**Background**

Schools and clubs teach control and mechanisms with small machines that pupils build themselves. They want a desktop robot arm, sold as a kit, that moves erasers, light wooden cubes and small paper cups around a bench, steered by joysticks or a program. Pupils build it, take it apart and build it again. It is used indoors.

**Goals**

- Four motions, each controlled separately: turn, two arm motions that set reach and height, and grip.
- Fingertips reach at least 220 mm from the turning axis.
- The arm turns through at least 150 degrees.
- It carries 30 g at any reach.
- It grips objects up to 35 mm wide and keeps them upright within 6 degrees, without the user having to steer for it.
- Pupils build it with ordinary hand tools, without liquid glue or solder.
- Lost screws and worn motors can be replaced from ordinary shops.

**Constraints**

- Volume: 3,000 kits a year.
- Cost: all parts of a kit at most €16, with any tooling written off over the first year's kits.
- The base takes up no more than 155 x 110 mm of bench. Benches and boards are wood, at least 12 mm thick, and may take small screws.
- The buyer supplies the controller and its 5 V, 2 A supply. The board mounts on the base by four M3 holes in a 38 x 45 mm rectangle. Its outputs are for hobby servos: standard three-way plugs at 2.54 mm pitch, with pulses of 1 to 2 ms.

**Design reasoning**

**What 30 g at arm's length asks for**

The controller drives hobby servos, so the question is how small they can be. The cheapest common size weighs 9 g, measures 23 x 12 mm and gives about 0.16 N m at 4.8 V. Whether four of them suit the €16 limit isn't worked out yet, but any hobby shop has spares.

A plain chain of joints, with servos at shoulder, elbow and wrist, barely works with them. At 220 mm reach the shoulder holds 30 g at 197 mm, a 35 g gripper at 145 mm and about 50 g of arm and servos at 78 mm. That is 0.146 N m, almost the stall torque. It also needs a fifth servo to keep the cup upright.

**Parallelograms carry the lever**

I put the shoulder and elbow servos on one axis in the turret, facing each other. The right one turns the upper arm. The left one turns a 34 mm crank, and a link passes its angle to an equal tail on the left forearm. The forearm then keeps its angle when only the shoulder moves.

Two more links keep the gripper level. One ties the turret to a bell crank at the elbow; the other ties the bell crank to a mast on the gripper. When the shoulder turns, the gripper shifts without tilting, so its weight acts on the shoulder servo as if it hung at the elbow, 80 mm out. About 60 g of arm and gripper plus 30 g of load gives 0.090 x 9.81 x 0.08 = 0.071 N m, less than half of stall.

Upper arm and forearm are each 80 mm between pivots. With the upper arm 84.5 degrees forward of plumb and the forearm 10 degrees below level, the fingertips are 17.5 + 79.6 + 78.8 + 74.3 = 250 mm from the turning axis.

**A small base cannot hold the arm down**

With the arm out sideways and loaded, the centre of gravity lies about 70 mm from the turning axis. Free-standing feet 140 mm apart would only just balance it. Even the brief's 155 mm, laid sideways, leaves almost no margin for a moving arm. So the base is 92 x 138.5 mm and is screwed down. Four 2.9 x 13 mm screws pass through the base and 3 mm spacers and go 7 mm into the wood. Adhesive feet of the same height support it when it is loose and folded.

**Turning on the servo's own shaft**

The swivel servo hangs under a plate on four M3x30 posts, and its horn is screwed to the turret floor. It can turn 180 degrees without gearing. A separate turntable bearing would relieve the shaft, which takes about 0.17 N m of tipping moment at full reach. It would also add cost and height, so I leave it out for now. If tests show that the shaft wears loose, the bearing must go in.

**One sheet for 29 shapes**

The kit has 36 flat pieces in 29 shapes. If a simple mould costs €1,500, a set costs €43,500, or €14.50 a kit in the first year. Laser cutting needs no moulds. All the pieces are 3 mm extruded acrylic, cut in one run. Plywood is tougher, but its thickness varies more and a thread cut in it wears sooner when pupils rebuild the arm.

The process asks for through cuts only, slots 0.3 mm larger than their tabs, and no snap fits, because acrylic is brittle. Tabs locate the plates. Screws pull on nuts trapped in T-slots, so the slot acts as the spanner.

**Pivots without bushes**

Apart from the servo shafts, each arm pivot is a plain M3 machine screw. It runs in a 3.2 mm hole in one piece (two at the right elbow) and cuts its own thread in a 2.6 mm hole in another. Friction in that thread keeps it from turning, which saves a lock nut and a bush at each joint. The screw wedges the acrylic apart, so the hole's centre sits 6 mm from the edge where there is room.

The levelling links are always pulled by the gripper's weight. Their holes are 79.8 mm apart, which takes up the play in their eyes.

**Stops before the linkage locks**

The rear levelling link would reach a dead point if the arm leaned too far back. A lobe on the centre support meets the web between the upper arms at 45 degrees back, 23 degrees before that point. Forward, the link meets a servo collar. The stops allow the shoulder 129.5 degrees in all and the elbow 130.

**Two jaws from one servo**

The gripper servo points down and drives the left jaw 1 to 1 through coarse gears of 15 mm pitch radius. Teeth on the jaw roots, 8.5 mm in pitch radius, turn the right jaw equally the other way. They overlap by 4.2 mm, so pivot play cannot part them.

At the tips each finger presses with 0.16 / (2 x 0.0385) = 2.1 N. With a friction coefficient of 0.2, the two hold 0.8 N against a load of 0.3 N. A backing plate doubles the guided length of the jaw screws to 6 mm, which limits droop to about 2 degrees. If the plate could shift with the screws, droop would be nearly 4, so an M3 screw clamps it to the gripper plate, 10 mm behind the jaws' pivots and clear of their teeth.

**Bought parts**

These are four servos with horns and their small screws, a 150 mm extension lead for the gripper, M3 screws, nuts and washers in stock sizes, the bench screws and the feet. Collars clamp the servos by their tabs, so tabs of slightly different thickness still fit.

**Building it**

1. Centre the servos under power.
2. Fit posts to the base, then the swivel plate with its servo, then the turret floor.
3. Add the centre support, left upper arm, struts and web.
4. Fit each side plate with its servo already clamped; the right one brings the right upper arm, the left one the crank.
5. Build the gripper separately, holding the fingertips up while the backing plate's screw is tightened. Fit the left forearm, drive link and bridge, then the gripper and the right forearm.
6. Add the bell crank and levelling links, plug in the leads and screw the base down.

**Check against the brief**

- Four motions: met, one servo each.
- Reach: met, 250 mm against 220, and still 243 if the shoulder servo turns only 45 degrees either side of mid-travel.
- Turning: missed for now. The servo can turn 180 degrees, but many of this size turn only about 90 on pulses of 1 to 2 ms. This must be settled before release: if no shop servo of this size proves to reach 150 on them, the swivel needs step-up gears of at least 150 / 90 = 1.7 to 1 and a pivot of its own, which cost money and height. The model doesn't have these yet.
- 30 g at any reach: to be tested. The shoulder needs 0.071 N m by weight; friction may bring it near 0.10. The swivel shaft is the open question.
- 35 mm objects: met. The pads open to 59 mm at their narrowest. Cups of 45 mm or more tend to be pushed away.
- Upright within 6 degrees: to be tested. I estimate just under 3 degrees from the linkage at the ends of travel, plus about 2 from the jaws. If only friction held their backing plate, it could shift and make that nearly 4. Nearly 7 in all would miss, so the plate is screwed to the gripper plate, with the fingertips held up while the screw is tightened. About 1 degree is then left for play in the swivel shaft.
- Hand tools, no liquid glue or solder: met. The feet bring their own adhesive.
- Shop spares: met for screws and three servos; the swivel's depends on the turning range above.
- Base: met, 92 x 138.5 mm against 110 x 155. The bench screws go 7 mm into wood of at least 12 mm.
- Controller: holes and plugs met; current with several servos straining is to be tested. Four stalled at roughly 0.7 A each would draw 2.8 A, over the supply's 2 A, so the buyer must be asked for a program that never strains more than two at once, or for a bigger supply.
- Volume: met by laser cutting, which needs no tooling. In 2,000 hours a year one laser has 40 minutes a kit; about 8 m of cut at 10 mm/s takes 13.
- Cost: not costed; quotes for all parts must be added up against €16 before release. The small servos, single sheet, missing moulds and missing bearings serve it.

Weak spots remain. Some screw holes are centred only 1.1 to 1.4 screw diameters from an edge and can crack if forced. Repeated rebuilding is untested; where holes crack or threads strip, the pieces need wider edges or nuts. Reaching the shoulder pivot and the shoulder and elbow horn screws means taking off a side plate. Shoulder and elbow together can drive the gripper into the turret, or the drive link into the elbow horn, so the control program must limit their sum. The buyer hasn't agreed to that yet; failing it, the arm needs a stop against each. Without power, only gear friction holds the arm up.

design.py (build123d, millimetres) builds the pieces and their assembly, and ends with product, the parts list, where each made piece names the folder of its shop programs. Its other words: bodies: what moves as one, the first standing still; joins: how the copies of a body hold; joints: a tree, each at 0 in the pose drawn; stops: copies that meet at the end of a range; loops: pins that close a linkage; couples: gears, screws, belts and cables; cables: drawn only; order: each copy with the way it comes from, and how far; show: about six seconds of the product at work; stands: false if it is held, hung or bolted down; mounted: what a wall, door or bench holds; carries: the load of its use; yearly: how many are made in a year; spec: the ratings, loads, sizes and flows of such a product.

FILE: design.py
"""Desktop robot arm with four micro servos. It points toward -y; its left side is +x."""

from math import acos, asin, copysign, cos, degrees, radians, sin

from build123d import *


# Sheet and fits
T, SHEET_TOLERANCE = 3, 0.15  # black extruded acrylic, ISO 7823-2
PLAY = 0.3  # in slots and screw holes: takes the sheet's tolerance and the cut's 0.1
GAP = 0.2  # on each side of a swinging piece, set by its screw
LAYER = T + GAP
M3, PITCH = 3, 0.5
CLEAR = M3 + PLAY
PIVOT_PLAY = 0.2
PIVOT = M3 + PIVOT_PLAY
PILOT = 2.6  # a plain M3 screw cuts its own shallow thread, whose friction locks it
PILOT_EDGE = 2 * M3  # from a pilot's centre to the edge, where there is room: the screw wedges the acrylic apart
HEAD_D, HEAD_H, KEY_AF = 5.5, 3, 2.5  # ISO 4762 M3
BUTTON_D, BUTTON_H = 5.7, 1.65  # ISO 7380 M3
NUT_AF, NUT_H = 5.5, 2.4  # ISO 4032 M3
WASHER_D, WASHER_T, WASHER_BORE = 7, 0.5, 3.2  # ISO 7089 M3
NUT_DEPTH, T_SLOT_DEPTH = 4, 10
CORNER_R, SMALL_R = 4, 1.5

# Standard 9 g micro servo; heights run along the shaft from the seating face of its tabs
SERVO_L, SERVO_W = 23, 12
SERVO_PLAY = 0.4  # in its window
SERVO_MID = (SERVO_L - SERVO_W) / 2  # from the shaft to the middle of the case
SERVO_BELOW, SERVO_ABOVE, SERVO_COVER = 18.5, 4, 4
TAB_SPAN, TAB_T, TAB_HOLES = 32.5, 2.5, 28
BOSS_TOP, SPLINE_TOP = 8.3, 11.8
SPLINE_D, SPLINE_TEETH = 4.8, 20
LEAD_Z, WIRE_D = -15, 1.2
HORN_SEAT, HORN_T, HUB_D = 12, 1.8, 7
HORN_LONG, HORN_SHORT, HORN_SCREW_R = 14.5, 9.5, 11
HORN_SCREW_D, HORN_PILOT = 2, 1.5
HORN_FLOOR = 1  # under the centre screw
COLLAR_L, COLLAR_RIM = 35, 3.5  # the rim lies beyond its screws, which draw it lightly onto the tabs, whatever their thickness
TOP_SCREW = 9.5  # from a side servo's middle to its collar's upper screw
COLLAR_SCREW = 11  # the others keep over 1.5 d from the window; further out they would bend the collar
SIDE_SCREWS, SWIVEL_SCREWS = (-COLLAR_SCREW, TOP_SCREW), (-COLLAR_SCREW, COLLAR_SCREW)
LEAD_NOTCH = (27.5, 4.5)  # lets the lead through a collar
PLUG = (14, 7.8, 2.6)  # standard three-way servo plug
PIN, PIN_L, PIN_PITCH, CONTACT = 0.64, 6, 2.54, 0.6  # its spring contacts grip the square pins
SHROUD, SHROUD_DEPTH = (18, 10, 4.2), 10  # takes it at the end of the gripper's extension lead

# Base
FOOT_D, FOOT_H, FOOT_PITCH = 8, T, (77, 124)  # adhesive feet, as high as a spacer, lift the post heads off the bench
BASE_W, BASE_FRONT, BASE_REAR, BASE_R = 92, -41.5, 97, 10
WINDOW, WINDOW_R = 58, 4
BOARD_HOLES = [(19, 43), (19, 88)]  # for a controller
BENCH_HOLES = [(38, 44), (35, 77)]  # each has a spacer under it and a screw into the bench
BENCH_SCREW = (2.9, 13, 5.5, 2.4)  # ISO 7049 ST2.9
POST, POST_L = 24, 30  # threaded to the head; the nearest stock length
SWIVEL_PLATE = 56
BENCH_Z = BENCH_SCREW[1] - T - FOOT_H  # the bench's top: its screws go in so far
BASE_Z = BENCH_Z + FOOT_H
SWIVEL_Z = BASE_Z + POST_L - PITCH - T  # underside of the swivel plate; the posts' chamfers come through, clear of the turret

# Turret, as (y, z) from the swivel axis at the turret's lower edge
TURRET_X = 22.5  # inner faces of the side plates
TURRET_FRONT, TURRET_REAR = -31.5, 26
TURRET_LIFT, TURRET_H = 5.5, 44
TURRET_Z = SWIVEL_Z + TURRET_LIFT
FLOOR_TOP = HORN_SEAT - TURRET_LIFT
FLOOR_TAB_Y, FLOOR_TAB = 13.5, 9
STRUT_Y = (-27.5, 22)  # the rear strut is the front one's twin
STRUT_H, STRUT_SCREW, STRUT_TAB, STRUT_TAB_PITCH = 18, 10, 4, 12
STRUT_NOTCH_X, STRUT_NOTCH_W, STRUT_NOTCH_DEPTH = 14.5, 12, 3
SUPPORT_TAB = 6
SUPPORT_FOOT_Y = -20  # of its tab in the floor
SUPPORT_ARCH = (31, 5)  # spans the swivel horn
DRIVER_W, DRIVER_TOP, SUPPORT_BACK = 7, 22, 29  # a window lets a screwdriver reach the swivel's centre screw
STOP_ANGLE, STOP_R = 45, 20  # the web lands on the support here, 23 degrees before the rear link's dead point
SHOULDER = Vector(-17.5, 31)
EAR_SHOULDER = 43
EAR_RISE = PILOT_EDGE  # from the ear's hole to its top

# Arm
BAR, CRANK = 80, 34  # between pivots
UPPER_W, FORE_W, LINK_W, HUB_R = 11, 8.5, 7.5, 7
REAR_OFFSET = Vector(37.5, 15)  # shoulder to ear, and elbow to the rear of the bell crank
FRONT_OFFSET = Vector(-9.5, 17)  # elbow to the front of the bell crank, and wrist to mast
LOBE_R = 4
BELL_HOLLOWS = (65, 70, 30)  # radii of the lower, upper and front edges
WEB_FROM, WEB_TO, WEB_TAB = 15, 68, 6
WEB_TABS = (25, 60)  # each pair of tabs has a cable slot between
WEB_SCREW_LEFT, WEB_SCREW_RIGHT = 48, 37
WEB_NOTCH = 4  # clears the shoulder horn
BRIDGE_AT, BRIDGE_W, BRIDGE_TAB = 48, 10, 5
CABLE_SLOT = (9, 4)
LEAN, DROOP = 25, 51.5

# Layers across the arm: x of each piece's right-hand face
CRANK_X = TURRET_X + T - HORN_SEAT
DRIVE_X = CRANK_X - LAYER
FORE_L_X = DRIVE_X - LAYER
UPPER_L_X = FORE_L_X - LAYER
SUPPORT_X = UPPER_L_X - LAYER - PLAY  # wider gap for the tolerances of servo, horn and web
UPPER_R_X = -CRANK_X - T
FORE_R_X = UPPER_R_X - LAYER
BELL_X = FORE_R_X - LAYER
REAR_LINK_X = BELL_X - T - LAYER
WEB_W = UPPER_L_X + CRANK_X
BRIDGE_L = FORE_L_X - FORE_R_X - T

# Gripper, as (x, y) from the middle of its servo
GRIP_W, GRIP_L, GRIP_R = BRIDGE_L - 2 * GAP, 39, 3
GRIP_NOSE = 1.5 * M3
GRIP_SCREWS = (16.5, 32)
WRIST_BACK = 1.5  # of the wrist axis behind the middle of the servo
LUG_W = 2 * (PILOT_EDGE + WRIST_BACK)
LUG_WINGS, WING_T = 22, 2.3  # the wings are lower than the tabs, so that the collar bears on the servo
LIP_FROM, LIP_TO, LIP_W = -10.5, -4, 2.5  # the plate hooks round each lug, ahead of the forearm's end
JAW_X, JAW_TEETH, JAW_TOOTH = 8.5, 8, 3.2
FINGER_W, FINGER_KNEE, FINGER_CROOK, FINGER_PAD, FINGER_TIP = 7, 26, 22.5, 28.5, 38.5
SERRATION, SERRATION_DEPTH = 3, 0.6
GEAR_R, GEAR_TEETH, GEAR_TOOTH = 15, 10, 4.5
GEAR_SCREW = 9  # ahead of the jaw's pivot
GEAR_DROP = T + WASHER_T  # clamped on washers by a screw and a nut, the left jaw's gear passes under the right jaw
GEAR_RISE, JAW_RISE = 0.3, 0.5  # centre of a tooth's round tip beyond the pitch circle; the jaws mesh deeper, for their pivots' play
ROOT_GAP, ROOT_R = 0.4, 0.6  # room under the tip; root fillet
GRIP_HORN_ANGLE = 70
BACKING_SCREW = 10  # behind the jaws' pivots, clear of their teeth
BACKING_L = GRIP_NOSE + BACKING_SCREW + PILOT_EDGE
PLATE_Z = -TAB_T / 2 - T
JAW_Z = PLATE_Z - T - LAYER

BASE_MID = (BASE_FRONT + BASE_REAR) / 2
STRUT_GAP = STRUT_Y[1] - STRUT_Y[0] - T
STRUT_MID = sum(STRUT_Y) / 2
GRIP_X = FORE_L_X - BRIDGE_L / 2
NOSE_W = 2 * (JAW_X + GRIP_NOSE)
MESH_ANGLE = degrees(acos(-JAW_X / (2 * GEAR_R)))  # from the left jaw's pivot to the servo shaft
JAW_Y = -SERVO_MID - 2 * GEAR_R * sin(radians(MESH_ANGLE))
FLIP = Rot(180, 0, 0)
ON_TOP, BELOW = (Align.CENTER, Align.CENTER, Align.MIN), (Align.CENTER, Align.CENTER, Align.MAX)


def polar(r, angle):
    return Vector(r, 0).rotate(Axis.Z, angle)


def holes(d, *points):
    with Locations(*points):
        Circle(d / 2, mode=Mode.SUBTRACT)


def slots(w, h, *points):
    """Slots that take tabs of w x h."""
    with Locations(*points):
        Rectangle(w + PLAY, h + PLAY, mode=Mode.SUBTRACT)


def bar(start, end, width):
    SlotCenterPoint(((start + end) / 2, 0), (end, 0), width)


def t_slot(edge, angle):
    """Room for a screw and its trapped nut, running in from an edge."""
    with Locations(Pos(edge) * Rot(0, 0, angle)):
        Rectangle(2 * T_SLOT_DEPTH, CLEAR, mode=Mode.SUBTRACT)
        slots(NUT_H, NUT_AF, (NUT_DEPTH + (NUT_H + PLAY) / 2, 0))


def servo_window(place):
    with Locations(place):
        Rectangle(SERVO_L + SERVO_PLAY, SERVO_W + SERVO_PLAY, mode=Mode.SUBTRACT)


def servo_seat(place, screws):
    """Window and collar pilots for a servo whose shaft stands at place."""
    servo_window(place * Pos(SERVO_MID, 0))
    holes(PILOT, *[place * Pos(SERVO_MID, y) for y in screws])


def horn_seat(angle=0):
    holes(HUB_D + PLAY, (0, 0))
    holes(HORN_SCREW_D + PLAY, polar(HORN_SCREW_R, angle), polar(-HORN_SCREW_R, angle))


def gear(pitch_r, tooth, rise, angles):
    """Clock-type teeth: radial flanks and a round tip."""
    centre = pitch_r + rise
    half = asin(tooth / 2 / centre)
    root = pitch_r - rise - tooth / 2 - ROOT_GAP
    with Locations(Rot(0, 0, angles[0])):
        Circle(root)
    for angle in angles:
        left, right = (polar(centre * cos(half), angle + sign * degrees(half)) for sign in (1, -1))
        with BuildLine() as flanks:
            Polyline(left, (0, 0), right)
            ThreePointArc(right, polar(centre + tooth / 2, angle), left)
        make_face(flanks.edges())
    fillet([corner for corner in vertices() if abs(Vector(corner).length - root) < 0.01], ROOT_R)


def make_base_plate():
    with BuildPart() as plate:
        with BuildSketch():
            with Locations((0, BASE_MID)):
                RectangleRounded(BASE_W, BASE_REAR - BASE_FRONT, BASE_R)
            RectangleRounded(WINDOW, WINDOW, WINDOW_R, rotation=45, mode=Mode.SUBTRACT)
            holes(CLEAR, *GridLocations(2 * POST, 2 * POST, 2, 2))
            holes(CLEAR, *[(sign * x, y) for x, y in BOARD_HOLES + BENCH_HOLES for sign in (-1, 1)])
        extrude(amount=T)
    return plate.part


def make_swivel_plate():
    with BuildPart() as plate:
        with BuildSketch():
            RectangleRounded(SWIVEL_PLATE, SWIVEL_PLATE, CORNER_R)
            holes(PILOT, *GridLocations(2 * POST, 2 * POST, 2, 2))
            servo_seat(Rot(0, 0, -90), SWIVEL_SCREWS)
        extrude(amount=T)
    return plate.part


def clamp_collar(screws):
    with BuildPart() as collar:
        with BuildSketch():
            with Locations((0, sum(screws) / 2)):
                RectangleRounded(COLLAR_L, screws[1] - screws[0] + 2 * COLLAR_RIM, CORNER_R)
            servo_window(Pos())
            Rectangle(*LEAD_NOTCH, mode=Mode.SUBTRACT)
            holes(CLEAR, *[(0, y) for y in screws])
        extrude(amount=T)
    return collar.part


def make_servo_collar():
    return clamp_collar(SIDE_SCREWS)


def make_swivel_collar():
    return clamp_collar(SWIVEL_SCREWS)


def make_turret_floor():
    with BuildPart() as floor:
        with BuildSketch():
            with Locations((0, STRUT_MID)):
                Rectangle(2 * TURRET_X, STRUT_GAP - PLAY)
            with GridLocations(0, 2 * FLOOR_TAB_Y, 1, 2):
                Rectangle(2 * (TURRET_X + T), FLOOR_TAB)
            slots(T, SUPPORT_TAB, (SUPPORT_X + T / 2, SUPPORT_FOOT_Y))
            horn_seat(90)  # along the arm, so that the horn's screws take the tipping moment
        extrude(amount=T)
    return floor.part


def side_plate_openings():
    servo_seat(Pos(SHOULDER), SIDE_SCREWS)
    slots(FLOOR_TAB, T, *[(y, FLOOR_TOP - T / 2) for y in (-FLOOR_TAB_Y, FLOOR_TAB_Y)])
    for y in STRUT_Y:
        holes(CLEAR, (y, STRUT_SCREW))
        slots(T, STRUT_TAB, *[(y, STRUT_SCREW + sign * STRUT_TAB_PITCH / 2) for sign in (-1, 1)])


def make_left_side_plate():
    with BuildPart() as plate:
        with BuildSketch():
            with Locations((TURRET_FRONT, 0)):
                RectangleRounded(TURRET_REAR - TURRET_FRONT, TURRET_H, SMALL_R, align=Align.MIN)
            side_plate_openings()
        extrude(amount=T)
    return plate.part


def make_right_side_plate():
    ear = SHOULDER + REAR_OFFSET
    top = ear.Y + EAR_RISE
    with BuildPart() as plate:
        with BuildSketch() as outline:
            Polygon((TURRET_FRONT, 0), (TURRET_REAR, 0), (TURRET_REAR, EAR_SHOULDER), (ear.X + EAR_RISE / 2, top),
                    (ear.X - EAR_RISE, top), (ear.X - 2 * EAR_RISE, TURRET_H), (TURRET_FRONT, TURRET_H), align=None)
            fillet(outline.vertices().group_by(Axis.Y)[0], SMALL_R)
            fillet([corner for corner in outline.vertices() if corner.Y > SHOULDER.Y], CORNER_R)
            side_plate_openings()
            holes(PILOT, ear)
        extrude(amount=T)
    return plate.part


def make_strut():
    with BuildPart() as strut:
        with BuildSketch() as outline:
            Rectangle(2 * TURRET_X, STRUT_H, align=(Align.CENTER, Align.MIN))
            with Locations((0, STRUT_SCREW)), GridLocations(0, STRUT_TAB_PITCH, 1, 2):
                Rectangle(2 * (TURRET_X + T), STRUT_TAB)
            with Locations((0, STRUT_H)), GridLocations(2 * STRUT_NOTCH_X, 0, 2, 1):  # the tails of crank and arm pass here
                Trapezoid(STRUT_NOTCH_W, STRUT_NOTCH_DEPTH, 60, rotation=180, align=(Align.CENTER, Align.MIN), mode=Mode.SUBTRACT)
            fillet([corner for corner in outline.vertices() if abs(corner.X) < TURRET_X - 1], SMALL_R)
            t_slot((-TURRET_X, STRUT_SCREW), 0)
            t_slot((TURRET_X, STRUT_SCREW), 180)
            slots(T, SUPPORT_TAB, (SUPPORT_X + T / 2, FLOOR_TOP + SUPPORT_TAB / 2))
        extrude(amount=T)
    return strut.part


def make_centre_support():
    front, rear = STRUT_Y[0] + T / 2, STRUT_Y[1] - T / 2
    radius = SHOULDER.X - front
    top = SHOULDER + polar(radius, STOP_ANGLE - degrees(asin(T / 2 / radius)))
    stop = SHOULDER + Vector(STOP_R, -T / 2).rotate(Axis.Z, STOP_ANGLE)
    with BuildPart() as support:
        with BuildSketch() as outline:
            with BuildLine():
                Polyline(top, stop, (stop.X, SUPPORT_BACK), (DRIVER_W, SUPPORT_BACK), (rear, STRUT_H), (rear, FLOOR_TOP),
                         (front, FLOOR_TOP), (front, SHOULDER.Y))
                RadiusArc((front, SHOULDER.Y), top, radius)
            make_face()
            fillet(outline.vertices().sort_by(Axis.Y)[-1], 1)
            fillet(outline.vertices().filter_by_position(Axis.Y, SUPPORT_BACK - 1, SUPPORT_BACK + 1), CORNER_R)
            with Locations((STRUT_MID, FLOOR_TOP + SUPPORT_TAB / 2)):
                Rectangle(STRUT_GAP + 2 * T, SUPPORT_TAB)
            with Locations((0, FLOOR_TOP)):
                with Locations((SUPPORT_FOOT_Y, 0)):
                    Rectangle(SUPPORT_TAB, 2 * T)
                RectangleRounded(SUPPORT_ARCH[0], 2 * SUPPORT_ARCH[1], SMALL_R, mode=Mode.SUBTRACT)
                SlotOverall(2 * (DRIVER_TOP - FLOOR_TOP), DRIVER_W, rotation=90, mode=Mode.SUBTRACT)
            holes(PILOT, SHOULDER)
        extrude(amount=T)
    return support.part


def upper_arm(web_screw):
    bar(0, BAR, UPPER_W)
    slots(WEB_TAB, T, *[(x, 0) for x in WEB_TABS])
    holes(CLEAR, (web_screw, 0))
    holes(PILOT, (BAR, 0))


def make_left_upper_arm():
    with BuildPart() as arm:
        with BuildSketch():
            upper_arm(WEB_SCREW_LEFT)
            holes(PIVOT, (0, 0))
        extrude(amount=T)
    return arm.part


def make_right_upper_arm():
    with BuildPart() as arm:
        with BuildSketch():
            upper_arm(WEB_SCREW_RIGHT)
            Circle(HUB_R)
            bar(-HORN_SCREW_R, 0, LINK_W)
            horn_seat()
        extrude(amount=T)
    return arm.part


def make_web():
    with BuildPart() as web:
        with BuildSketch():
            with Locations((WEB_FROM, 0)):
                Rectangle(WEB_TO - WEB_FROM, WEB_W, align=Align.MIN)
                Rectangle(WEB_NOTCH, WEB_NOTCH, align=Align.MIN, mode=Mode.SUBTRACT)
            with Locations(*[(x, WEB_W / 2) for x in WEB_TABS]):
                Rectangle(WEB_TAB, WEB_W + 2 * (T - PLAY))  # short of the faces that the forearms sweep
                Rectangle(*CABLE_SLOT, rotation=90, mode=Mode.SUBTRACT)
            t_slot((WEB_SCREW_RIGHT, 0), 90)
            t_slot((WEB_SCREW_LEFT, WEB_W), -90)
        extrude(amount=T)
    return web.part


def make_elbow_crank():
    with BuildPart() as crank:
        with BuildSketch():
            bar(-HORN_SCREW_R, CRANK, LINK_W)
            Circle(HUB_R)
            horn_seat()
            holes(PIVOT, (CRANK, 0))
        extrude(amount=T)
    return crank.part


def link(lower_hole, short=0):
    with BuildPart() as strip:
        with BuildSketch():
            bar(0, BAR, LINK_W)
            holes(lower_hole, (short / 2, 0))
            holes(PIVOT, (BAR - short / 2, 0))
        extrude(amount=T)
    return strip.part


def make_drive_link():
    return link(PILOT)


def make_level_link():
    """The gripper's weight always pulls on it, so it is short by the play of its eyes."""
    return link(PIVOT, short=PIVOT_PLAY)


def forearm(tail):
    with BuildPart() as arm:
        with BuildSketch():
            bar(-tail, BAR, FORE_W)
            holes(PIVOT, (0, 0), (BAR, 0))
            slots(BRIDGE_TAB, T, (BRIDGE_AT, 0))
            if tail:
                holes(PILOT, (-tail, 0))
        extrude(amount=T)
    return arm.part


def make_left_forearm():
    return forearm(CRANK)


def make_right_forearm():
    return forearm(0)


def make_bridge():
    with BuildPart() as bridge:
        with BuildSketch():
            Rectangle(BRIDGE_W, BRIDGE_L)
            Rectangle(BRIDGE_TAB, BRIDGE_L + 2 * T)
            Rectangle(*CABLE_SLOT, rotation=90, mode=Mode.SUBTRACT)
        extrude(amount=T)
    return bridge.part


def hollow_ends(a, ra, b, rb, radius):
    """Where a hollow edge of this radius runs into two round lobes."""
    span, da, db = (b - a).length, ra + radius, rb + radius
    turn = degrees(acos((span**2 + da**2 - db**2) / (2 * span * da)))
    centre = a + (b - a).normalized().rotate(Axis.Z, -turn) * da
    return a + (centre - a) * ra / da, b + (centre - b) * rb / db


def make_bell_crank():
    lobes = [(Vector(), UPPER_W / 2), (REAR_OFFSET, LOBE_R), (FRONT_OFFSET, LOBE_R)]
    ends = [hollow_ends(*lobes[k], *lobes[(k + 1) % 3], BELL_HOLLOWS[k]) for k in range(3)]
    with BuildPart() as crank:
        with BuildSketch():
            with BuildLine():
                for k in range(3):
                    edge = RadiusArc(*ends[k], BELL_HOLLOWS[k])
                    TangentArc(ends[k][1], ends[(k + 1) % 3][0], tangent=edge % 1)
            make_face()
            holes(PIVOT, (0, 0))
            holes(PILOT, REAR_OFFSET, FRONT_OFFSET)
        extrude(amount=T)
    return crank.part


def make_spacer():
    with BuildPart() as spacer:
        with BuildSketch():
            Circle(LINK_W / 2)
            holes(CLEAR, (0, 0))
        extrude(amount=T)
    return spacer.part


def gripper_openings(screw_hole):
    servo_window(Rot(0, 0, 90))
    holes(screw_hole, *GridLocations(*GRIP_SCREWS, 2, 2))
    slots(T, LUG_W, *GridLocations(GRIP_W - T, 0, 2, 1))


def make_gripper_collar():
    with BuildPart() as collar:
        with BuildSketch():
            RectangleRounded(GRIP_W, GRIP_L, GRIP_R)
            gripper_openings(CLEAR)
            Rectangle(*LEAD_NOTCH, rotation=90, mode=Mode.SUBTRACT)
        extrude(amount=T)
    return collar.part


def make_gripper_plate():
    with BuildPart() as plate:
        with BuildSketch():
            RectangleRounded(GRIP_W, GRIP_L, GRIP_R)
            with Locations((0, LIP_TO)):
                RectangleRounded(NOSE_W, LIP_TO - JAW_Y + GRIP_NOSE, GRIP_R, align=(Align.CENTER, Align.MAX))
                RectangleRounded(GRIP_W + 2 * LIP_W, LIP_TO - LIP_FROM, SMALL_R, align=(Align.CENTER, Align.MAX))
            gripper_openings(PILOT)
            holes(PIVOT, (-JAW_X, JAW_Y), (JAW_X, JAW_Y))
            holes(CLEAR, (0, JAW_Y + BACKING_SCREW))
        extrude(amount=T)
    return plate.part


def lug():
    """A block for the notches of collar and plate, with wings that are trapped between them."""
    with Locations((-WRIST_BACK, 0)):
        Rectangle(LUG_W, TAB_T + 2 * T)
        Rectangle(LUG_WINGS, WING_T)
    Circle(PILOT_EDGE)  # a boss round the wrist screw, behind the forearm's end
    holes(PILOT, (0, 0))


def make_wrist_lug():
    with BuildPart() as piece:
        with BuildSketch():
            lug()
        extrude(amount=T)
    return piece.part


def make_mast_lug():
    root = Vector(-WRIST_BACK, TAB_T / 2 + T)
    across = (FRONT_OFFSET - root).normalized().rotate(Axis.Z, -90) * LINK_W / 2
    with BuildPart() as piece:
        with BuildSketch():
            lug()
            Polygon(root + (LUG_W / 2, 0), FRONT_OFFSET + across, FRONT_OFFSET - across, root - (LUG_W / 2, 0), align=None)
            with Locations(FRONT_OFFSET):
                Circle(LINK_W / 2)
            holes(PILOT, FRONT_OFFSET)
        extrude(amount=T)
    return piece.part


def make_backing_plate():
    with BuildPart() as plate:
        with BuildSketch():
            with Locations((0, -GRIP_NOSE)):
                RectangleRounded(NOSE_W, BACKING_L, GRIP_R, align=(Align.CENTER, Align.MIN))
            holes(PIVOT, (-JAW_X, 0), (JAW_X, 0))
            holes(PILOT, (0, BACKING_SCREW))
        extrude(amount=T)
    return plate.part

def jaw(hand):
    """hand: 1 for the left jaw, -1 for the right. The teeth of both lie a quarter pitch off the line of centres."""
    pitch, half = 360 / JAW_TEETH, FINGER_W / 2
    finger = [(half, 0), (half, -FINGER_KNEE), (1 - JAW_X, -FINGER_TIP), (-JAW_X, -FINGER_TIP),
              (-JAW_X, -FINGER_PAD), (-half, -FINGER_CROOK), (-half, 0)]
    notches = [(-JAW_X, -FINGER_PAD - SERRATION * (k + 0.5)) for k in range(3)]
    notches += [(-half, -FINGER_CROOK + SERRATION * (k + 0.5)) for k in range(4)]
    with BuildPart() as piece:
        with BuildSketch():
            gear(JAW_X, JAW_TOOTH, JAW_RISE, [pitch * (k - 0.25) for k in range(JAW_TEETH)])
            Polygon(*[(hand * x, y) for x, y in finger][::-hand], align=None)
            with Locations(*[(hand * x, y) for x, y in notches]):
                Polygon((SERRATION_DEPTH, 0), (0, 1), (-SERRATION_DEPTH, 0), (0, -1), align=None, mode=Mode.SUBTRACT)
            holes(PILOT, (0, 0))
            if hand > 0:
                holes(PILOT, (0, -GEAR_SCREW))
        extrude(amount=T)
    return piece.part


def make_left_jaw():
    return jaw(1)


def make_right_jaw():
    return jaw(-1)


def make_jaw_gear():
    with BuildPart() as wheel:
        with BuildSketch():
            gear(GEAR_R, GEAR_TOOTH, GEAR_RISE, [MESH_ANGLE - k * 360 / GEAR_TEETH for k in range(5)])
            with Locations((0, -GEAR_SCREW)):
                Circle(LOBE_R)
            holes(PIVOT, (0, 0), (0, -GEAR_SCREW))
        extrude(amount=T)
    return wheel.part


def make_servo_gear():  # gear and horn plate are cut as one
    with BuildPart() as wheel:
        with BuildSketch():
            gear(GEAR_R, GEAR_TOOTH, GEAR_RISE, [MESH_ANGLE - 180 + (k - 0.5) * 360 / GEAR_TEETH for k in range(4)])
            SlotCenterToCenter(2 * HORN_SCREW_R, HUB_D, rotation=GRIP_HORN_ANGLE)
            horn_seat(GRIP_HORN_ANGLE)
        extrude(amount=T)
    return wheel.part


def make_servo():
    with BuildPart() as servo:
        with BuildSketch(Plane.XY.offset(-SERVO_BELOW)), Locations((SERVO_MID, 0)):
            RectangleRounded(SERVO_L, SERVO_W, 1)
        extrude(amount=SERVO_BELOW + SERVO_ABOVE)
        chamfer(servo.edges().group_by(Axis.Z)[0], 0.5)
        with BuildSketch(Plane.XY.offset(SERVO_COVER - SERVO_BELOW)), Locations((SERVO_MID, 0)):  # seam of the cover
            Rectangle(SERVO_L + 1, SERVO_W + 1)
            RectangleRounded(SERVO_L - 0.4, SERVO_W - 0.4, 0.8, mode=Mode.SUBTRACT)
        extrude(amount=0.3, mode=Mode.SUBTRACT)
        with BuildSketch(Plane.XY.offset(-SERVO_BELOW)), Locations((SERVO_MID, 0)):  # case screws
            with GridLocations(SERVO_L - 4, SERVO_W - 4, 2, 2):
                Circle(1.2)
                Circle(0.9, mode=Mode.SUBTRACT)
        extrude(amount=0.6, mode=Mode.SUBTRACT)
        with BuildSketch(), Locations((SERVO_MID, 0)):  # mounting tabs
            RectangleRounded(TAB_SPAN, SERVO_W, 1)
            holes(2, (-TAB_HOLES / 2, 0), (TAB_HOLES / 2, 0))
        extrude(amount=-TAB_T)
        with BuildSketch(Plane.XY.offset(SERVO_ABOVE)):  # gear cap
            Circle(SERVO_W / 2 - 0.1)
            bar(0, SERVO_W / 2, 5.5)
            holes(SPLINE_D + 0.1, (0, 0))
        extrude(amount=BOSS_TOP - SERVO_ABOVE)
    return servo.part


def spline():
    """The standard 20-tooth, 4.8 mm servo spline."""
    return [polar(SPLINE_D / 2 - 0.25 * (k % 2), k * 180 / SPLINE_TEETH) for k in range(2 * SPLINE_TEETH)]


def make_servo_shaft():
    with BuildPart() as shaft:
        with BuildSketch(Plane.XY.offset(SERVO_ABOVE)):
            Circle(SPLINE_D / 2)
        extrude(amount=BOSS_TOP - SERVO_ABOVE)
        with BuildSketch(Plane.XY.offset(BOSS_TOP)):
            Polygon(*spline(), align=None)
        extrude(amount=SPLINE_TOP - BOSS_TOP)
        with Locations((0, 0, SPLINE_TOP)):
            Hole(HORN_SCREW_D / 2, 5)
    return shaft.part


def horn(cross):
    hub = BOSS_TOP + GAP
    with BuildPart() as piece:
        with BuildSketch(Plane.XY.offset(HORN_SEAT)):
            Circle(HUB_D / 2)
            with PolarLocations(0, 2):
                Polygon((0, -3), (HORN_LONG - 2, -2), (HORN_LONG - 2, 2), (0, 3), align=None)
            with PolarLocations(HORN_LONG - 2, 2):
                Circle(2)
            if cross:
                SlotOverall(2 * HORN_SHORT, 4, rotation=90)
            holes(HORN_PILOT, (-HORN_SCREW_R, 0), (HORN_SCREW_R, 0))
        extrude(amount=HORN_T)
        with BuildSketch(Plane.XY.offset(hub)):
            Circle(HUB_D / 2)
        extrude(amount=HORN_SEAT - hub)
        with BuildSketch(Plane.XY.offset(hub)):
            Polygon(*spline(), align=None)
        extrude(amount=SPLINE_TOP - hub, mode=Mode.SUBTRACT)
        with Locations((0, 0, HORN_SEAT + HORN_T)):
            CounterBoreHole((HORN_SCREW_D + GAP) / 2, SPLINE_D / 2, HORN_SEAT + HORN_T - SPLINE_TOP - HORN_FLOOR)
    return piece.part


def make_cross_horn():
    return horn(True)


def make_straight_horn():
    return horn(False)


def make_plug():
    with BuildPart() as plug:
        Box(*PLUG, align=(Align.MIN, Align.CENTER, Align.CENTER))
        with BuildSketch(Plane.YZ.offset(PLUG[0])), GridLocations(PIN_PITCH, 0, 3, 1):
            Rectangle(CONTACT, CONTACT)
        extrude(amount=-PIN_L, mode=Mode.SUBTRACT)
    return plug.part


def make_extension_socket():
    with BuildPart() as socket:
        Box(*SHROUD, align=(Align.MIN, Align.CENTER, Align.CENTER))
        Box(SHROUD_DEPTH, PLUG[1] + GAP, PLUG[2] + GAP, align=(Align.MIN, Align.CENTER, Align.CENTER), mode=Mode.SUBTRACT)
        with BuildSketch(Plane.YZ.offset(SHROUD_DEPTH)), GridLocations(PIN_PITCH, 0, 3, 1):
            Rectangle(PIN, PIN)
        extrude(amount=-PIN_L)
    return socket.part


def make_cap_screw(length):
    with BuildPart() as screw:
        Cylinder(HEAD_D / 2, HEAD_H, align=ON_TOP)
        fillet(screw.edges().sort_by(Axis.Z)[-1], 0.4)
        Cylinder(M3 / 2, length, align=BELOW)
        with BuildSketch(Plane.XY.offset(HEAD_H)):
            RegularPolygon(KEY_AF / 2, 6, major_radius=False)
        extrude(amount=-1.6, mode=Mode.SUBTRACT)
    return screw.part


def make_round_head_screw(d, length, head_d, head_h):
    with BuildPart() as screw:
        Cylinder(head_d / 2, head_h, align=ON_TOP)
        fillet(screw.edges().sort_by(Axis.Z)[-1], head_h / 2)
        Cylinder(d / 2, length, align=BELOW)
    return screw.part


def make_nut():
    with BuildPart() as nut:
        with BuildSketch():
            RegularPolygon(NUT_AF / 2, 6, major_radius=False)
            holes(M3, (0, 0))
        extrude(amount=NUT_H)
    return nut.part


def make_washer():
    with BuildPart() as washer:
        Cylinder(WASHER_D / 2, WASHER_T, align=ON_TOP)
        Hole(WASHER_BORE / 2)
    return washer.part


def make_foot():
    with BuildPart() as foot:
        Cone(0.42 * FOOT_D, FOOT_D / 2, FOOT_H, align=BELOW)
    return foot.part


def side(x, point=(0, 0), angle=0):
    """The place of a piece that stands in the arm's plane, from x to x + T."""
    return Location(Plane.YZ.offset(x)) * Pos(0, TURRET_Z) * Pos(point) * Rot(0, 0, angle)


def at(x, point):
    return list(side(x, point).position)


def from_left(x, point):
    """A pivot screw, left slack, through the piece that starts at x."""
    return side(x + LAYER, point)


def from_right(x, point):
    return side(x - GAP, point) * FLIP


UP, FORE = 90 + LEAN, 180 + DROOP
ELBOW = SHOULDER + polar(BAR, UP)
WRIST = ELBOW + polar(BAR, FORE)
CRANK_END, TAIL = SHOULDER + polar(CRANK, DROOP), ELBOW + polar(CRANK, DROOP)
EAR, BELL_REAR = SHOULDER + REAR_OFFSET, ELBOW + REAR_OFFSET
MAST, BELL_FRONT = WRIST + FRONT_OFFSET, ELBOW + FRONT_OFFSET
GRIP = Pos(at(GRIP_X, WRIST - (WRIST_BACK, 0)))
LEFT_JAW, RIGHT_JAW = (GRIP * Pos(x, JAW_Y, JAW_Z) for x in (JAW_X, -JAW_X))
GRIP_CLAMPS = [GRIP * place for place in GridLocations(*GRIP_SCREWS, 2, 2)]
WEB = side(-CRANK_X, SHOULDER, UP) * Rot(90, 0, 0)

# The servos, their shafts and their horns are numbered: 1 swivel, 2 shoulder, 3 elbow, 4 gripper
SERVOS = [Pos(0, 0, SWIVEL_Z) * Rot(0, 0, -90), side(-TURRET_X - T, SHOULDER), side(TURRET_X + T, SHOULDER) * FLIP,
          GRIP * Pos(0, -SERVO_MID, -TAB_T / 2) * Rot(0, 0, 90) * FLIP]
SHAFTS = [place * Rot(0, 0, turn) for place, turn in zip(SERVOS, (0, UP, -DROOP, 90 - GRIP_HORN_ANGLE))]
COLLARS = [place * Pos(SERVO_MID, 0, -TAB_T) * FLIP for place in SERVOS[:3]]
COLLARS[1] *= Rot(0, 0, 180)  # both side collars have their wider rim down
COLLAR_CLAMPS = [place * Pos(0, y, T) for place, screws in zip(COLLARS, (SWIVEL_SCREWS, SIDE_SCREWS, SIDE_SCREWS)) for y in screws]
POSTS = [place * Pos(0, 0, BASE_Z) for place in GridLocations(2 * POST, 2 * POST, 2, 2)]
FEET = [Pos(0, BASE_MID, BASE_Z) * place for place in GridLocations(*FOOT_PITCH, 2, 2)]
BENCH = [Pos(sign * x, y, BENCH_Z) for x, y in BENCH_HOLES for sign in (-1, 1)]
FRAME_SCREWS = [side(x, (y, STRUT_SCREW)) * turn for x, turn in ((TURRET_X + T, Pos()), (-TURRET_X - T, FLIP)) for y in STRUT_Y]
FRAME_SCREWS += [side(UPPER_L_X + T, SHOULDER + polar(WEB_SCREW_LEFT, UP), UP + 90),
                 side(UPPER_R_X, SHOULDER + polar(WEB_SCREW_RIGHT, UP), UP + 90) * FLIP]
PLUGS = [Pos(-28, y, BASE_Z + T + PLUG[2] / 2) * Rot(0, 0, 180) for y in (60.5, 69, 52)]  # behind the turret
PLUGS += [Pos(-4, 44, 70) * Rot(-75, 0, 0) * Rot(0, 0, 90), Pos(6, 60, 47) * Rot(0, 0, 45) * Rot(0, 45, 0) * Rot(90, 0, 0)]
SOCKET = PLUGS[3] * Pos(PLUG[0] - SHROUD_DEPTH, 0)

# The way of each lead, from the body that carries its servo to its plug; their spare length is left out
LEADS = [
    {"base": [(-3, 22, 20), (-14, 54, 15)]},
    {"turret": [(-42, -37, 69), (-43, -37, 75), (-42, -7, 86), (-39, 16, 89), (-32, 37, 85), (-12, 57, 66)],
     "base": [(-1, 69, 49), (-2, 72, 35), (-14, 70, 18)]},
    {"turret": [(44, -30, 81), (48, -22, 87), (44, -8, 106), (30, -6, 141), (23, 1, 158), (19, 9, 137), (9, 31, 82)],
     "base": [(-4, 45, 34)]},
    {"gripper": [(-4, -120, 103)], "forearm": [(-4, -111, 122), (-4, -78, 139)], "upper arm": [(-4, -52, 141), (-4, -14, 128)],
     "turret": [(-3, 29, 89)]},
    {"base": [(-8, 54, 38), (-11, 58, 48), (-3, 56, 54)]},  # the gripper's extension
]
LEAD_STARTS = [place * Pos(-SERVO_W / 2, 0, LEAD_Z) * Rot(0, 0, 180) for place in SERVOS] + [SOCKET * Pos(SHROUD[0], 0)]

if __name__ == "__main__":
    collar, strut, level_link, straight_horn = make_servo_collar(), make_strut(), make_level_link(), make_straight_horn()
    servo, shaft, plug, nut, foot = make_servo(), make_servo_shaft(), make_plug(), make_nut(), make_foot()
    spacer, washer = make_spacer(), make_washer()
    m3 = {length: make_cap_screw(length) for length in (6, 8, 10, 12, 16)}
    post, bench_screw = make_round_head_screw(M3, POST_L, BUTTON_D, BUTTON_H), make_round_head_screw(*BENCH_SCREW)
    centre_screw, horn_screw = make_round_head_screw(HORN_SCREW_D, 5, 4, 1.6), make_round_head_screw(HORN_SCREW_D, 6, 3.8, 1.6)
    assembly = Compound(children=[
        Pos(0, 0, BASE_Z) * make_base_plate(),  # Base plate-1
        Pos(0, 0, SWIVEL_Z) * make_swivel_plate(),  # Swivel plate-1
        COLLARS[0] * make_swivel_collar(),  # Swivel collar-1
        *[place * collar for place in COLLARS[1:]],  # Servo collar
        Pos(0, 0, TURRET_Z + FLOOR_TOP - T) * make_turret_floor(),  # Turret floor-1
        side(TURRET_X) * make_left_side_plate(),  # Left side plate-1
        side(-TURRET_X - T) * make_right_side_plate(),  # Right side plate-1
        *[Pos(0, y + T / 2, TURRET_Z) * Rot(90, 0, 0) * strut for y in STRUT_Y],  # Strut
        side(SUPPORT_X) * make_centre_support(),  # Centre support-1
        side(UPPER_L_X, SHOULDER, UP) * make_left_upper_arm(),  # Left upper arm-1
        side(UPPER_R_X, SHOULDER, UP) * make_right_upper_arm(),  # Right upper arm-1
        WEB * Pos(0, 0, -T / 2) * make_web(),  # Web-1
        side(CRANK_X, SHOULDER, DROOP) * make_elbow_crank(),  # Elbow crank-1
        side(DRIVE_X, CRANK_END, UP) * make_drive_link(),  # Drive link-1
        side(REAR_LINK_X, EAR, UP) * level_link,  # Level link-1
        side(FORE_R_X, BELL_FRONT, FORE) * level_link,  # Level link-2
        side(FORE_L_X, ELBOW, FORE) * make_left_forearm(),  # Left forearm-1
        side(FORE_R_X, ELBOW, FORE) * make_right_forearm(),  # Right forearm-1
        side(GRIP_X, ELBOW, FORE) * Rot(90, 0, 0) * Pos(BRIDGE_AT, 0, -T / 2) * make_bridge(),  # Bridge-1
        side(BELL_X, ELBOW) * make_bell_crank(),  # Bell crank-1
        side(BELL_X - T, BELL_REAR) * spacer,  # Spacer-1
        *[place * spacer for place in BENCH],  # Spacer
        GRIP * Pos(0, 0, TAB_T / 2) * make_gripper_collar(),  # Gripper collar-1
        GRIP * Pos(0, 0, PLATE_Z) * make_gripper_plate(),  # Gripper plate-1
        side(FORE_L_X - LAYER, WRIST) * make_wrist_lug(),  # Wrist lug-1
        side(FORE_R_X + LAYER, WRIST) * make_mast_lug(),  # Mast lug-1
        GRIP * Pos(0, JAW_Y, PLATE_Z - T) * make_backing_plate(),  # Backing plate-1
        LEFT_JAW * make_left_jaw(),  # Left jaw-1
        RIGHT_JAW * make_right_jaw(),  # Right jaw-1
        LEFT_JAW * Pos(0, 0, -GEAR_DROP) * make_jaw_gear(),  # Jaw gear-1
        GRIP * Pos(0, -SERVO_MID, -TAB_T / 2 - HORN_SEAT) * make_servo_gear(),  # Servo gear-1
        *[place * servo for place in SERVOS],  # Servo
        *[place * shaft for place in SHAFTS],  # Servo shaft
        *[SHAFTS[k] * straight_horn for k in (0, 2, 3)],  # Straight horn
        SHAFTS[1] * make_cross_horn(),  # Cross horn-1
        *[place * Pos(0, 0, SPLINE_TOP + HORN_FLOOR) * centre_screw for place in SHAFTS],  # Centre screw
        *[place * Pos(x, 0, HORN_SEAT - T) * FLIP * horn_screw for place in SHAFTS for x in (-HORN_SCREW_R, HORN_SCREW_R)],  # Horn screw
        *[place * plug for place in PLUGS],  # Plug
        SOCKET * make_extension_socket(),  # Extension socket-1
        *[place * foot for place in FEET],  # Foot
        *[place * Pos(0, 0, FOOT_H + T) * bench_screw for place in BENCH],  # Bench screw
        *[place * FLIP * post for place in POSTS],  # Post
        *[place * Pos(0, 0, T) * nut for place in POSTS],  # Nut
        *[place * Pos(0, 0, -T - NUT_DEPTH - NUT_H) * nut for place in FRAME_SCREWS],  # Nut
        LEFT_JAW * Pos(0, 0, -GEAR_DROP - NUT_H) * nut,  # Nut-11
        *[place * m3[12] for place in FRAME_SCREWS],  # Frame screw
        *[LEFT_JAW * Pos(0, y, -WASHER_T) * washer for y in (0, -GEAR_SCREW)],  # Washer
        from_left(FORE_L_X, WRIST) * m3[6],  # Wrist screw-1
        from_right(FORE_R_X, WRIST) * m3[6],  # Wrist screw-2
        from_left(UPPER_L_X, SHOULDER) * m3[8],  # Screw 8-1
        from_left(FORE_L_X, ELBOW) * m3[8],  # Screw 8-2
        from_left(DRIVE_X, TAIL) * m3[8],  # Screw 8-3
        from_left(FORE_R_X, BELL_FRONT) * m3[8],  # Screw 8-4
        from_right(FORE_R_X, MAST) * m3[8],  # Screw 8-5
        from_right(REAR_LINK_X, EAR) * m3[8],  # Screw 8-6
        LEFT_JAW * Pos(0, -GEAR_SCREW, -GEAR_DROP) * FLIP * m3[8],  # Screw 8-7
        GRIP * Pos(0, JAW_Y + BACKING_SCREW, PLATE_Z + T) * m3[8],  # Screw 8-8
        *[place * m3[10] for place in COLLAR_CLAMPS],  # Screw 10
        *[place * Pos(0, 0, TAB_T / 2 + T) * m3[10] for place in GRIP_CLAMPS],  # Screw 10
        from_left(CRANK_X, CRANK_END) * m3[10],  # Screw 10-11
        from_right(BELL_X, ELBOW) * m3[12],  # Screw 12-1
        from_right(REAR_LINK_X, BELL_REAR) * m3[12],  # Screw 12-2
        RIGHT_JAW * Pos(0, 0, T + 2 * LAYER) * m3[12],  # Screw 12-3
        LEFT_JAW * Pos(0, 0, T + 2 * LAYER) * m3[16],  # Screw 16-1
    ])

# The controller and its 5 V, 2 A supply are bought apart; the board screws to the rear of the base.
# The arm works screwed to a bench or a board: at its reach of 250 mm it outweighs its base.
FLAT_PIECES = ["Base plate", "Swivel plate", "Servo collar", "Turret floor", "Left side plate", "Right side plate", "Strut",
               "Centre support", "Left upper arm", "Right upper arm", "Web", "Elbow crank", "Drive link", "Level link",
               "Left forearm", "Right forearm", "Bridge", "Bell crank", "Spacer", "Gripper collar", "Gripper plate",
               "Wrist lug", "Mast lug", "Backing plate", "Left jaw", "Right jaw", "Jaw gear", "Servo gear", "Swivel collar"]
SERVO_NAME = "9 g micro servo 4.8 V, 0.16 N m, 180 degrees, with 300 mm three-wire lead"


def thread(male, d, pitch, start, end):
    return {"male": male, "d": d, "pitch": pitch, "from": [0, 0, start], "to": [0, 0, end]}


def pilot_screw(length, head="cap", nut=None):
    """A plain machine screw, like those of the frame, that cuts its thread in a pilot hole; nut: the stretch where one runs."""
    ends = sorted({0, length, *(nut or ())})
    return {"bought": f"plain {head} head machine screw M3x{length}", "material": "steel", "finish": "zinc steel",
            "threads": [thread(True, M3, PITCH if (a, b) == nut else -PITCH, -a, -b) for a, b in zip(ends, ends[1:])]}


def names(piece, *numbers):
    return [f"{piece}-{n}" for n in numbers]


def put(way, *copies, travel=40):
    return {"put": list(copies), "from": way, "travel": travel}


def hinge(name, on, moves, point, axis=(1, 0, 0), **more):
    return {"name": name, "type": "hinge", "on": on, "moves": moves, "at": list(point), "axis": list(axis), **more}


def pin(first, second, point):
    return {"between": [first, second], "at": point, "axis": [1, 0, 0]}


def servo_hinge(name, on, moves, number, axis, limits, **more):
    # The servo's position loop keeps the setting while it is powered; unpowered, only the drag of its gears does
    return hinge(name, on, moves, SERVOS[number - 1].position, axis, range=limits,
                 holds_by=[f"Servo-{number}", f"Servo shaft-{number}"], **more)


def servo_output(number):
    return [f"Servo shaft-{number}", f"Centre screw-{number}", *names("Horn screw", 2 * number - 1, 2 * number)]


def horn_group(name, piece, horn_copy, number, way):
    """The horn goes into its piece from one side, and the pointed screws from the other."""
    return {"group": name, "steps": [{"put": [piece]}, put(way, horn_copy),
                                     put([-c for c in way], *names("Horn screw", 2 * number - 1, 2 * number))]}


def servo_steps(number, collar_copy, way):
    return [put(way, f"Servo-{number}", f"Servo shaft-{number}"), put(way, collar_copy),
            put(way, *names("Screw 10", 2 * number - 1, 2 * number))]


def wires(lead, carrier, start, plug):
    """Ground, supply and signal lie side by side as a ribbon."""
    way = [(carrier, start.position), *[(body, Vector(p)) for body, points in lead.items() for p in points], ([*lead][-1], plug.position)]
    headings = [start.x_axis.direction, *[(b[1] - a[1]).normalized() for a, b in zip(way, way[2:])], plug.x_axis.direction]
    across = [start.y_axis.direction]
    for heading in headings[1:]:
        across.append((across[-1] - heading * across[-1].dot(heading)).normalized())
    across[-1] = plug.y_axis.direction * copysign(1, across[-1].dot(plug.y_axis.direction))
    return [{"d": WIRE_D, "finish": f"{colour} plastic",
             "through": [[body, list(p + u * k * WIRE_D), list(heading)] for (body, p), heading, u in zip(way, headings, across)]}
            for k, colour in ((1, "#7a3418"), (0, "#dd2f18"), (-1, "#f59a23"))]


LEFT, RIGHT, FRONT, REAR, ABOVE, UNDER = [1, 0, 0], [-1, 0, 0], [0, -1, 0], [0, 1, 0], [0, 0, 1], [0, 0, -1]
SHOULDER_RANGE, ELBOW_RANGE, GRIP_RANGE = [STOP_ANGLE - UP, 59.5], [-43, 87], [0, 61.5]
SPREAD_RANGE = [-47, 101]  # of shoulder + elbow: there the gripper meets the turret, or the drive link the elbow horn
WEB_FACE = [0, -cos(radians(LEAN)), -sin(radians(LEAN))]

product = {
    "name": "Robot arm kit",
    "yearly": 3000,

    "pieces": {
        **{name: {"folder": name.lower().replace(" ", "_"), "material": "acrylic", "finish": "black plastic"} for name in FLAT_PIECES},
        "Servo": {"bought": SERVO_NAME, "material": "PC", "finish": "#1f45b5 plastic", "grams": 8.5},
        "Servo shaft": {"bought": SERVO_NAME, "material": "acetal (POM)", "finish": "white plastic", "grams": 0.5,
                        "threads": [thread(False, 2, 0.4, SPLINE_TOP, SPLINE_TOP - 5)]},
        "Straight horn": {"bought": "servo horn, two arms, 20-tooth spline", "material": "PA6", "finish": "white plastic"},
        "Cross horn": {"bought": "servo horn, four arms, 20-tooth spline", "material": "PA6", "finish": "white plastic"},
        "Plug": {"bought": "servo plug, 3 sockets at 2.54 mm", "material": "PA6", "finish": "black plastic", "grams": 0.5},
        "Extension socket": {"bought": "servo extension lead, 150 mm", "material": "PA6", "finish": "black plastic", "grams": 1},
        "Centre screw": {"bought": "ISO7045 M2x5"},
        "Horn screw": {"bought": "TAPPING 2x6"},
        "Frame screw": {"bought": "ISO4762 M3x12", "finish": "zinc steel"},
        "Wrist screw": pilot_screw(6),
        "Bench screw": {"bought": "TAPPING {}x{}".format(*BENCH_SCREW)},
        "Nut": {"bought": "ISO4032 M3"},
        "Foot": {"bought": f"FOOT {FOOT_D}x{FOOT_H}"},
        "Post": pilot_screw(POST_L, "button", nut=(0, 2 * T)),
        "Washer": {"bought": "ISO7089 M3"},
        **{f"Screw {length}": pilot_screw(length) for length in (8, 10, 12)},
        "Screw 16": pilot_screw(16, nut=(12, 16)),  # its nut locks the jaw gear
    },
    "bodies": {
        "base": ["Base plate-1"],
        "turret": ["Turret floor-1", "Left side plate-1", "Right side plate-1", "Strut-1", "Strut-2", "Centre support-1",
                   "Straight horn-1", *servo_output(1), "Servo-2", "Servo-3", "Servo collar-1", "Servo collar-2", "Screw 8-1",
                   "Screw 8-6", *names("Screw 10", 3, 4, 5, 6), "Plug-4", "Extension socket-1",
                   *names("Frame screw", 1, 2, 3, 4), *names("Nut", 5, 6, 7, 8)],
        "upper arm": ["Left upper arm-1", "Right upper arm-1", "Web-1", "Cross horn-1", *servo_output(2),
                      "Frame screw-5", "Frame screw-6", "Nut-9", "Nut-10", "Screw 8-2", "Screw 12-1"],
        "crank": ["Elbow crank-1", "Straight horn-2", *servo_output(3)],
        "drive link": ["Drive link-1", "Screw 10-11"],
        "forearm": ["Left forearm-1", "Right forearm-1", "Bridge-1", "Screw 8-3"],
        "rear link": ["Level link-1"],
        "bell crank": ["Bell crank-1", "Spacer-1", "Screw 12-2", "Screw 8-4"],
        "front link": ["Level link-2"],
        "gripper": ["Gripper plate-1", "Gripper collar-1", "Wrist lug-1", "Mast lug-1", "Backing plate-1", "Servo-4",
                    *names("Screw 10", 7, 8, 9, 10), *names("Wrist screw", 1, 2), "Screw 8-5", "Screw 8-8"],
        "servo gear": ["Servo gear-1", "Straight horn-3", *servo_output(4)],
        "left jaw": ["Left jaw-1", "Jaw gear-1", "Washer-1", "Washer-2", "Screw 16-1", "Nut-11", "Screw 8-7"],
        "right jaw": ["Right jaw-1", "Screw 12-3"],
    },
    "joins": [[foot, "Base plate-1", "glue"] for foot in names("Foot", 1, 2, 3, 4)]  # by their own adhesive backing
    + [["Plug-4", "Extension socket-1", "press"]],
    "joints": [
        servo_hinge("swivel", "base", "turret", 1, ABOVE, [-90, 90]),  # to the stops inside the servo
        # Shoulder and elbow each run from stop to stop with the other placed as given; their sum stays within SPREAD_RANGE
        servo_hinge("shoulder", "turret", "upper arm", 2, LEFT, SHOULDER_RANGE, after={"elbow": 35}),
        servo_hinge("elbow", "turret", "crank", 3, RIGHT, ELBOW_RANGE, after={"shoulder": 0}),
        servo_hinge("grip", "gripper", "servo gear", 4, UNDER, GRIP_RANGE),
        # Each of these follows its parallelogram or its gears
        hinge("forearm", "upper arm", "forearm", at(FORE_L_X, ELBOW), RIGHT, range=SPREAD_RANGE),
        hinge("drive link", "crank", "drive link", at(CRANK_X, CRANK_END), range=SPREAD_RANGE),
        hinge("rear link", "turret", "rear link", at(-TURRET_X - T, EAR), range=SHOULDER_RANGE),
        hinge("bell crank", "upper arm", "bell crank", at(BELL_X, ELBOW), RIGHT, range=SHOULDER_RANGE),
        hinge("front link", "bell crank", "front link", at(FORE_R_X, BELL_FRONT), RIGHT, range=ELBOW_RANGE),
        hinge("wrist", "forearm", "gripper", at(GRIP_X, WRIST), range=ELBOW_RANGE),
        hinge("left jaw", "gripper", "left jaw", LEFT_JAW.position, ABOVE, range=GRIP_RANGE),
        hinge("right jaw", "gripper", "right jaw", RIGHT_JAW.position, UNDER, range=GRIP_RANGE),
    ],
    "stops": [{"joint": "grip", "at": GRIP_RANGE[0], "between": ["Left jaw-1", "Right jaw-1"]},
              {"joint": "grip", "at": GRIP_RANGE[1], "between": ["Jaw gear-1", "Screw 12-3"]},
              {"joint": "shoulder", "at": SHOULDER_RANGE[0], "between": ["Web-1", "Centre support-1"]},
              {"joint": "shoulder", "at": SHOULDER_RANGE[1], "between": ["Level link-1", "Servo collar-1"]},
              *[{"joint": "elbow", "at": end, "between": ["Level link-2", "Right forearm-1"]} for end in ELBOW_RANGE]],
    "loops": [pin("drive link", "forearm", at(DRIVE_X, TAIL)), pin("rear link", "bell crank", at(BELL_X - T, BELL_REAR)),
              pin("front link", "gripper", at(FORE_R_X + T, MAST))],
    "couples": [{"follows": "left jaw", "drive": "grip", "ratio": 1, "between": ["Jaw gear-1", "Servo gear-1"]},
                {"follows": "right jaw", "drive": "left jaw", "ratio": 1, "between": ["Right jaw-1", "Left jaw-1"]}],
    "cables": [wire for parts in zip(LEADS, ("base", "turret", "turret", "gripper", "turret"), LEAD_STARTS, PLUGS) for wire in wires(*parts)],
    "order": [  # each servo is centred under power before its horn goes on
        {"put": ["Base plate-1"]}, put(UNDER, *names("Foot", 1, 2, 3, 4)), put(UNDER, *names("Post", 1, 2, 3, 4)),
        # The nuts stay loose while the posts are turned through the swivel plate, and are then run down
        put(ABOVE, *names("Nut", 1, 2, 3, 4)),
        {"group": "swivel", "steps": [{"put": ["Swivel plate-1"]}, *servo_steps(1, "Swivel collar-1", UNDER)]}, put(ABOVE, "@swivel"),
        horn_group("floor", "Turret floor-1", "Straight horn-1", 1, ABOVE), put(ABOVE, "@floor"), put(ABOVE, "Centre screw-1"),
        put(ABOVE, "Centre support-1"), put(LEFT, "Left upper arm-1"), put(LEFT, "Screw 8-1"),
        put(FRONT, "Strut-1"), put(REAR, "Strut-2"), put(FRONT, "Nut-5", "Nut-7"), put(REAR, "Nut-6", "Nut-8"),
        put(RIGHT, "Web-1"), put(WEB_FACE, "Nut-9", "Nut-10"), put(LEFT, "Frame screw-5"),
        horn_group("right arm", "Right upper arm-1", "Cross horn-1", 2, LEFT),
        {"group": "right side", "steps": [{"put": ["Right side plate-1"]}, *servo_steps(2, "Servo collar-1", RIGHT),
                                          put(LEFT, "@right arm"), put(LEFT, "Centre screw-2")]},
        put(RIGHT, "@right side"), put(RIGHT, *names("Frame screw", 3, 4, 6)),
        horn_group("crank", "Elbow crank-1", "Straight horn-2", 3, RIGHT),
        {"group": "left side", "steps": [{"put": ["Left side plate-1"]}, *servo_steps(3, "Servo collar-2", LEFT),
                                         put(RIGHT, "@crank"), put(RIGHT, "Centre screw-3")]},
        put(LEFT, "@left side"), put(LEFT, "Frame screw-1", "Frame screw-2"),
        horn_group("servo gear", "Servo gear-1", "Straight horn-3", 4, UNDER),
        {"group": "gripper", "steps": [
            {"put": ["Gripper collar-1"]}, put(UNDER, "Servo-4", "Servo shaft-4"), put(LEFT, "Wrist lug-1"), put(RIGHT, "Mast lug-1"),
            put(UNDER, "Gripper plate-1"), put(ABOVE, *names("Screw 10", 7, 8, 9, 10)),
            put(UNDER, "Backing plate-1"), put(UNDER, "Right jaw-1"), put(ABOVE, "Screw 12-3"),
            put(UNDER, "Left jaw-1"), put(ABOVE, "Screw 16-1"),
            put(ABOVE, "Screw 8-8"),  # tightened with the fingertips held up
            put(UNDER, "Washer-1", "Washer-2"), put(UNDER, "Jaw gear-1"),
            put(UNDER, "Screw 8-7", "Nut-11"),
            put(UNDER, "@servo gear"), put(UNDER, "Centre screw-4")]},
        put(LEFT, "Left forearm-1"), put(LEFT, "Screw 8-2"), put(REAR, "Drive link-1"), put(LEFT, "Screw 8-3", "Screw 10-11"),
        put(RIGHT, "Bridge-1"), put(FRONT, "@gripper", travel=60), put(LEFT, "Wrist screw-1"),
        put(RIGHT, "Right forearm-1"), put(RIGHT, "Wrist screw-2"),
        put(RIGHT, "Bell crank-1"), put(RIGHT, "Screw 12-1"),
        put(FRONT, "Level link-2"), put(LEFT, "Screw 8-4"), put(RIGHT, "Screw 8-5"),
        put(RIGHT, "Spacer-1"), put(RIGHT, "Level link-1"), put(RIGHT, "Screw 12-2", "Screw 8-6"),
        put(ABOVE, *names("Plug", 1, 2, 3, 4, 5)),  # they come crimped to the leads, and lie or hang by them
        put(list(SOCKET.x_axis.direction), "Extension socket-1", travel=SHROUD_DEPTH + 2),
        put(UNDER, *names("Spacer", 2, 3, 4, 5)), put(ABOVE, *names("Bench screw", 1, 2, 3, 4)),
    ],
    "stands": False,
    "mounted": [*names("Spacer", 2, 3, 4, 5), *names("Bench screw", 1, 2, 3, 4)],
    "carries": [{"on": ["Left jaw-1", "Right jaw-1"], "newtons": 0.35}],
    "spec": {"volts": 5, "work": [{"drive": "grip", "by": "motor", "out": "right jaw", "travel": 60, "newtons": 40, "rated": 160}]},
    "show": [
        {"move": {"grip": 45, "elbow": 15}, "seconds": 1},
        {"move": {"shoulder": 35, "elbow": 0}, "seconds": 1},
        {"move": {"grip": 5}, "seconds": 0.6},
        {"move": {"shoulder": -10, "elbow": 55}, "seconds": 1.1},
        {"move": {"swivel": -60}, "seconds": 1},
        {"move": {"grip": 45}, "seconds": 0.6},
        {"move": {"swivel": 0, "shoulder": 0, "elbow": 0, "grip": 0}, "seconds": 1.2},
    ],
}
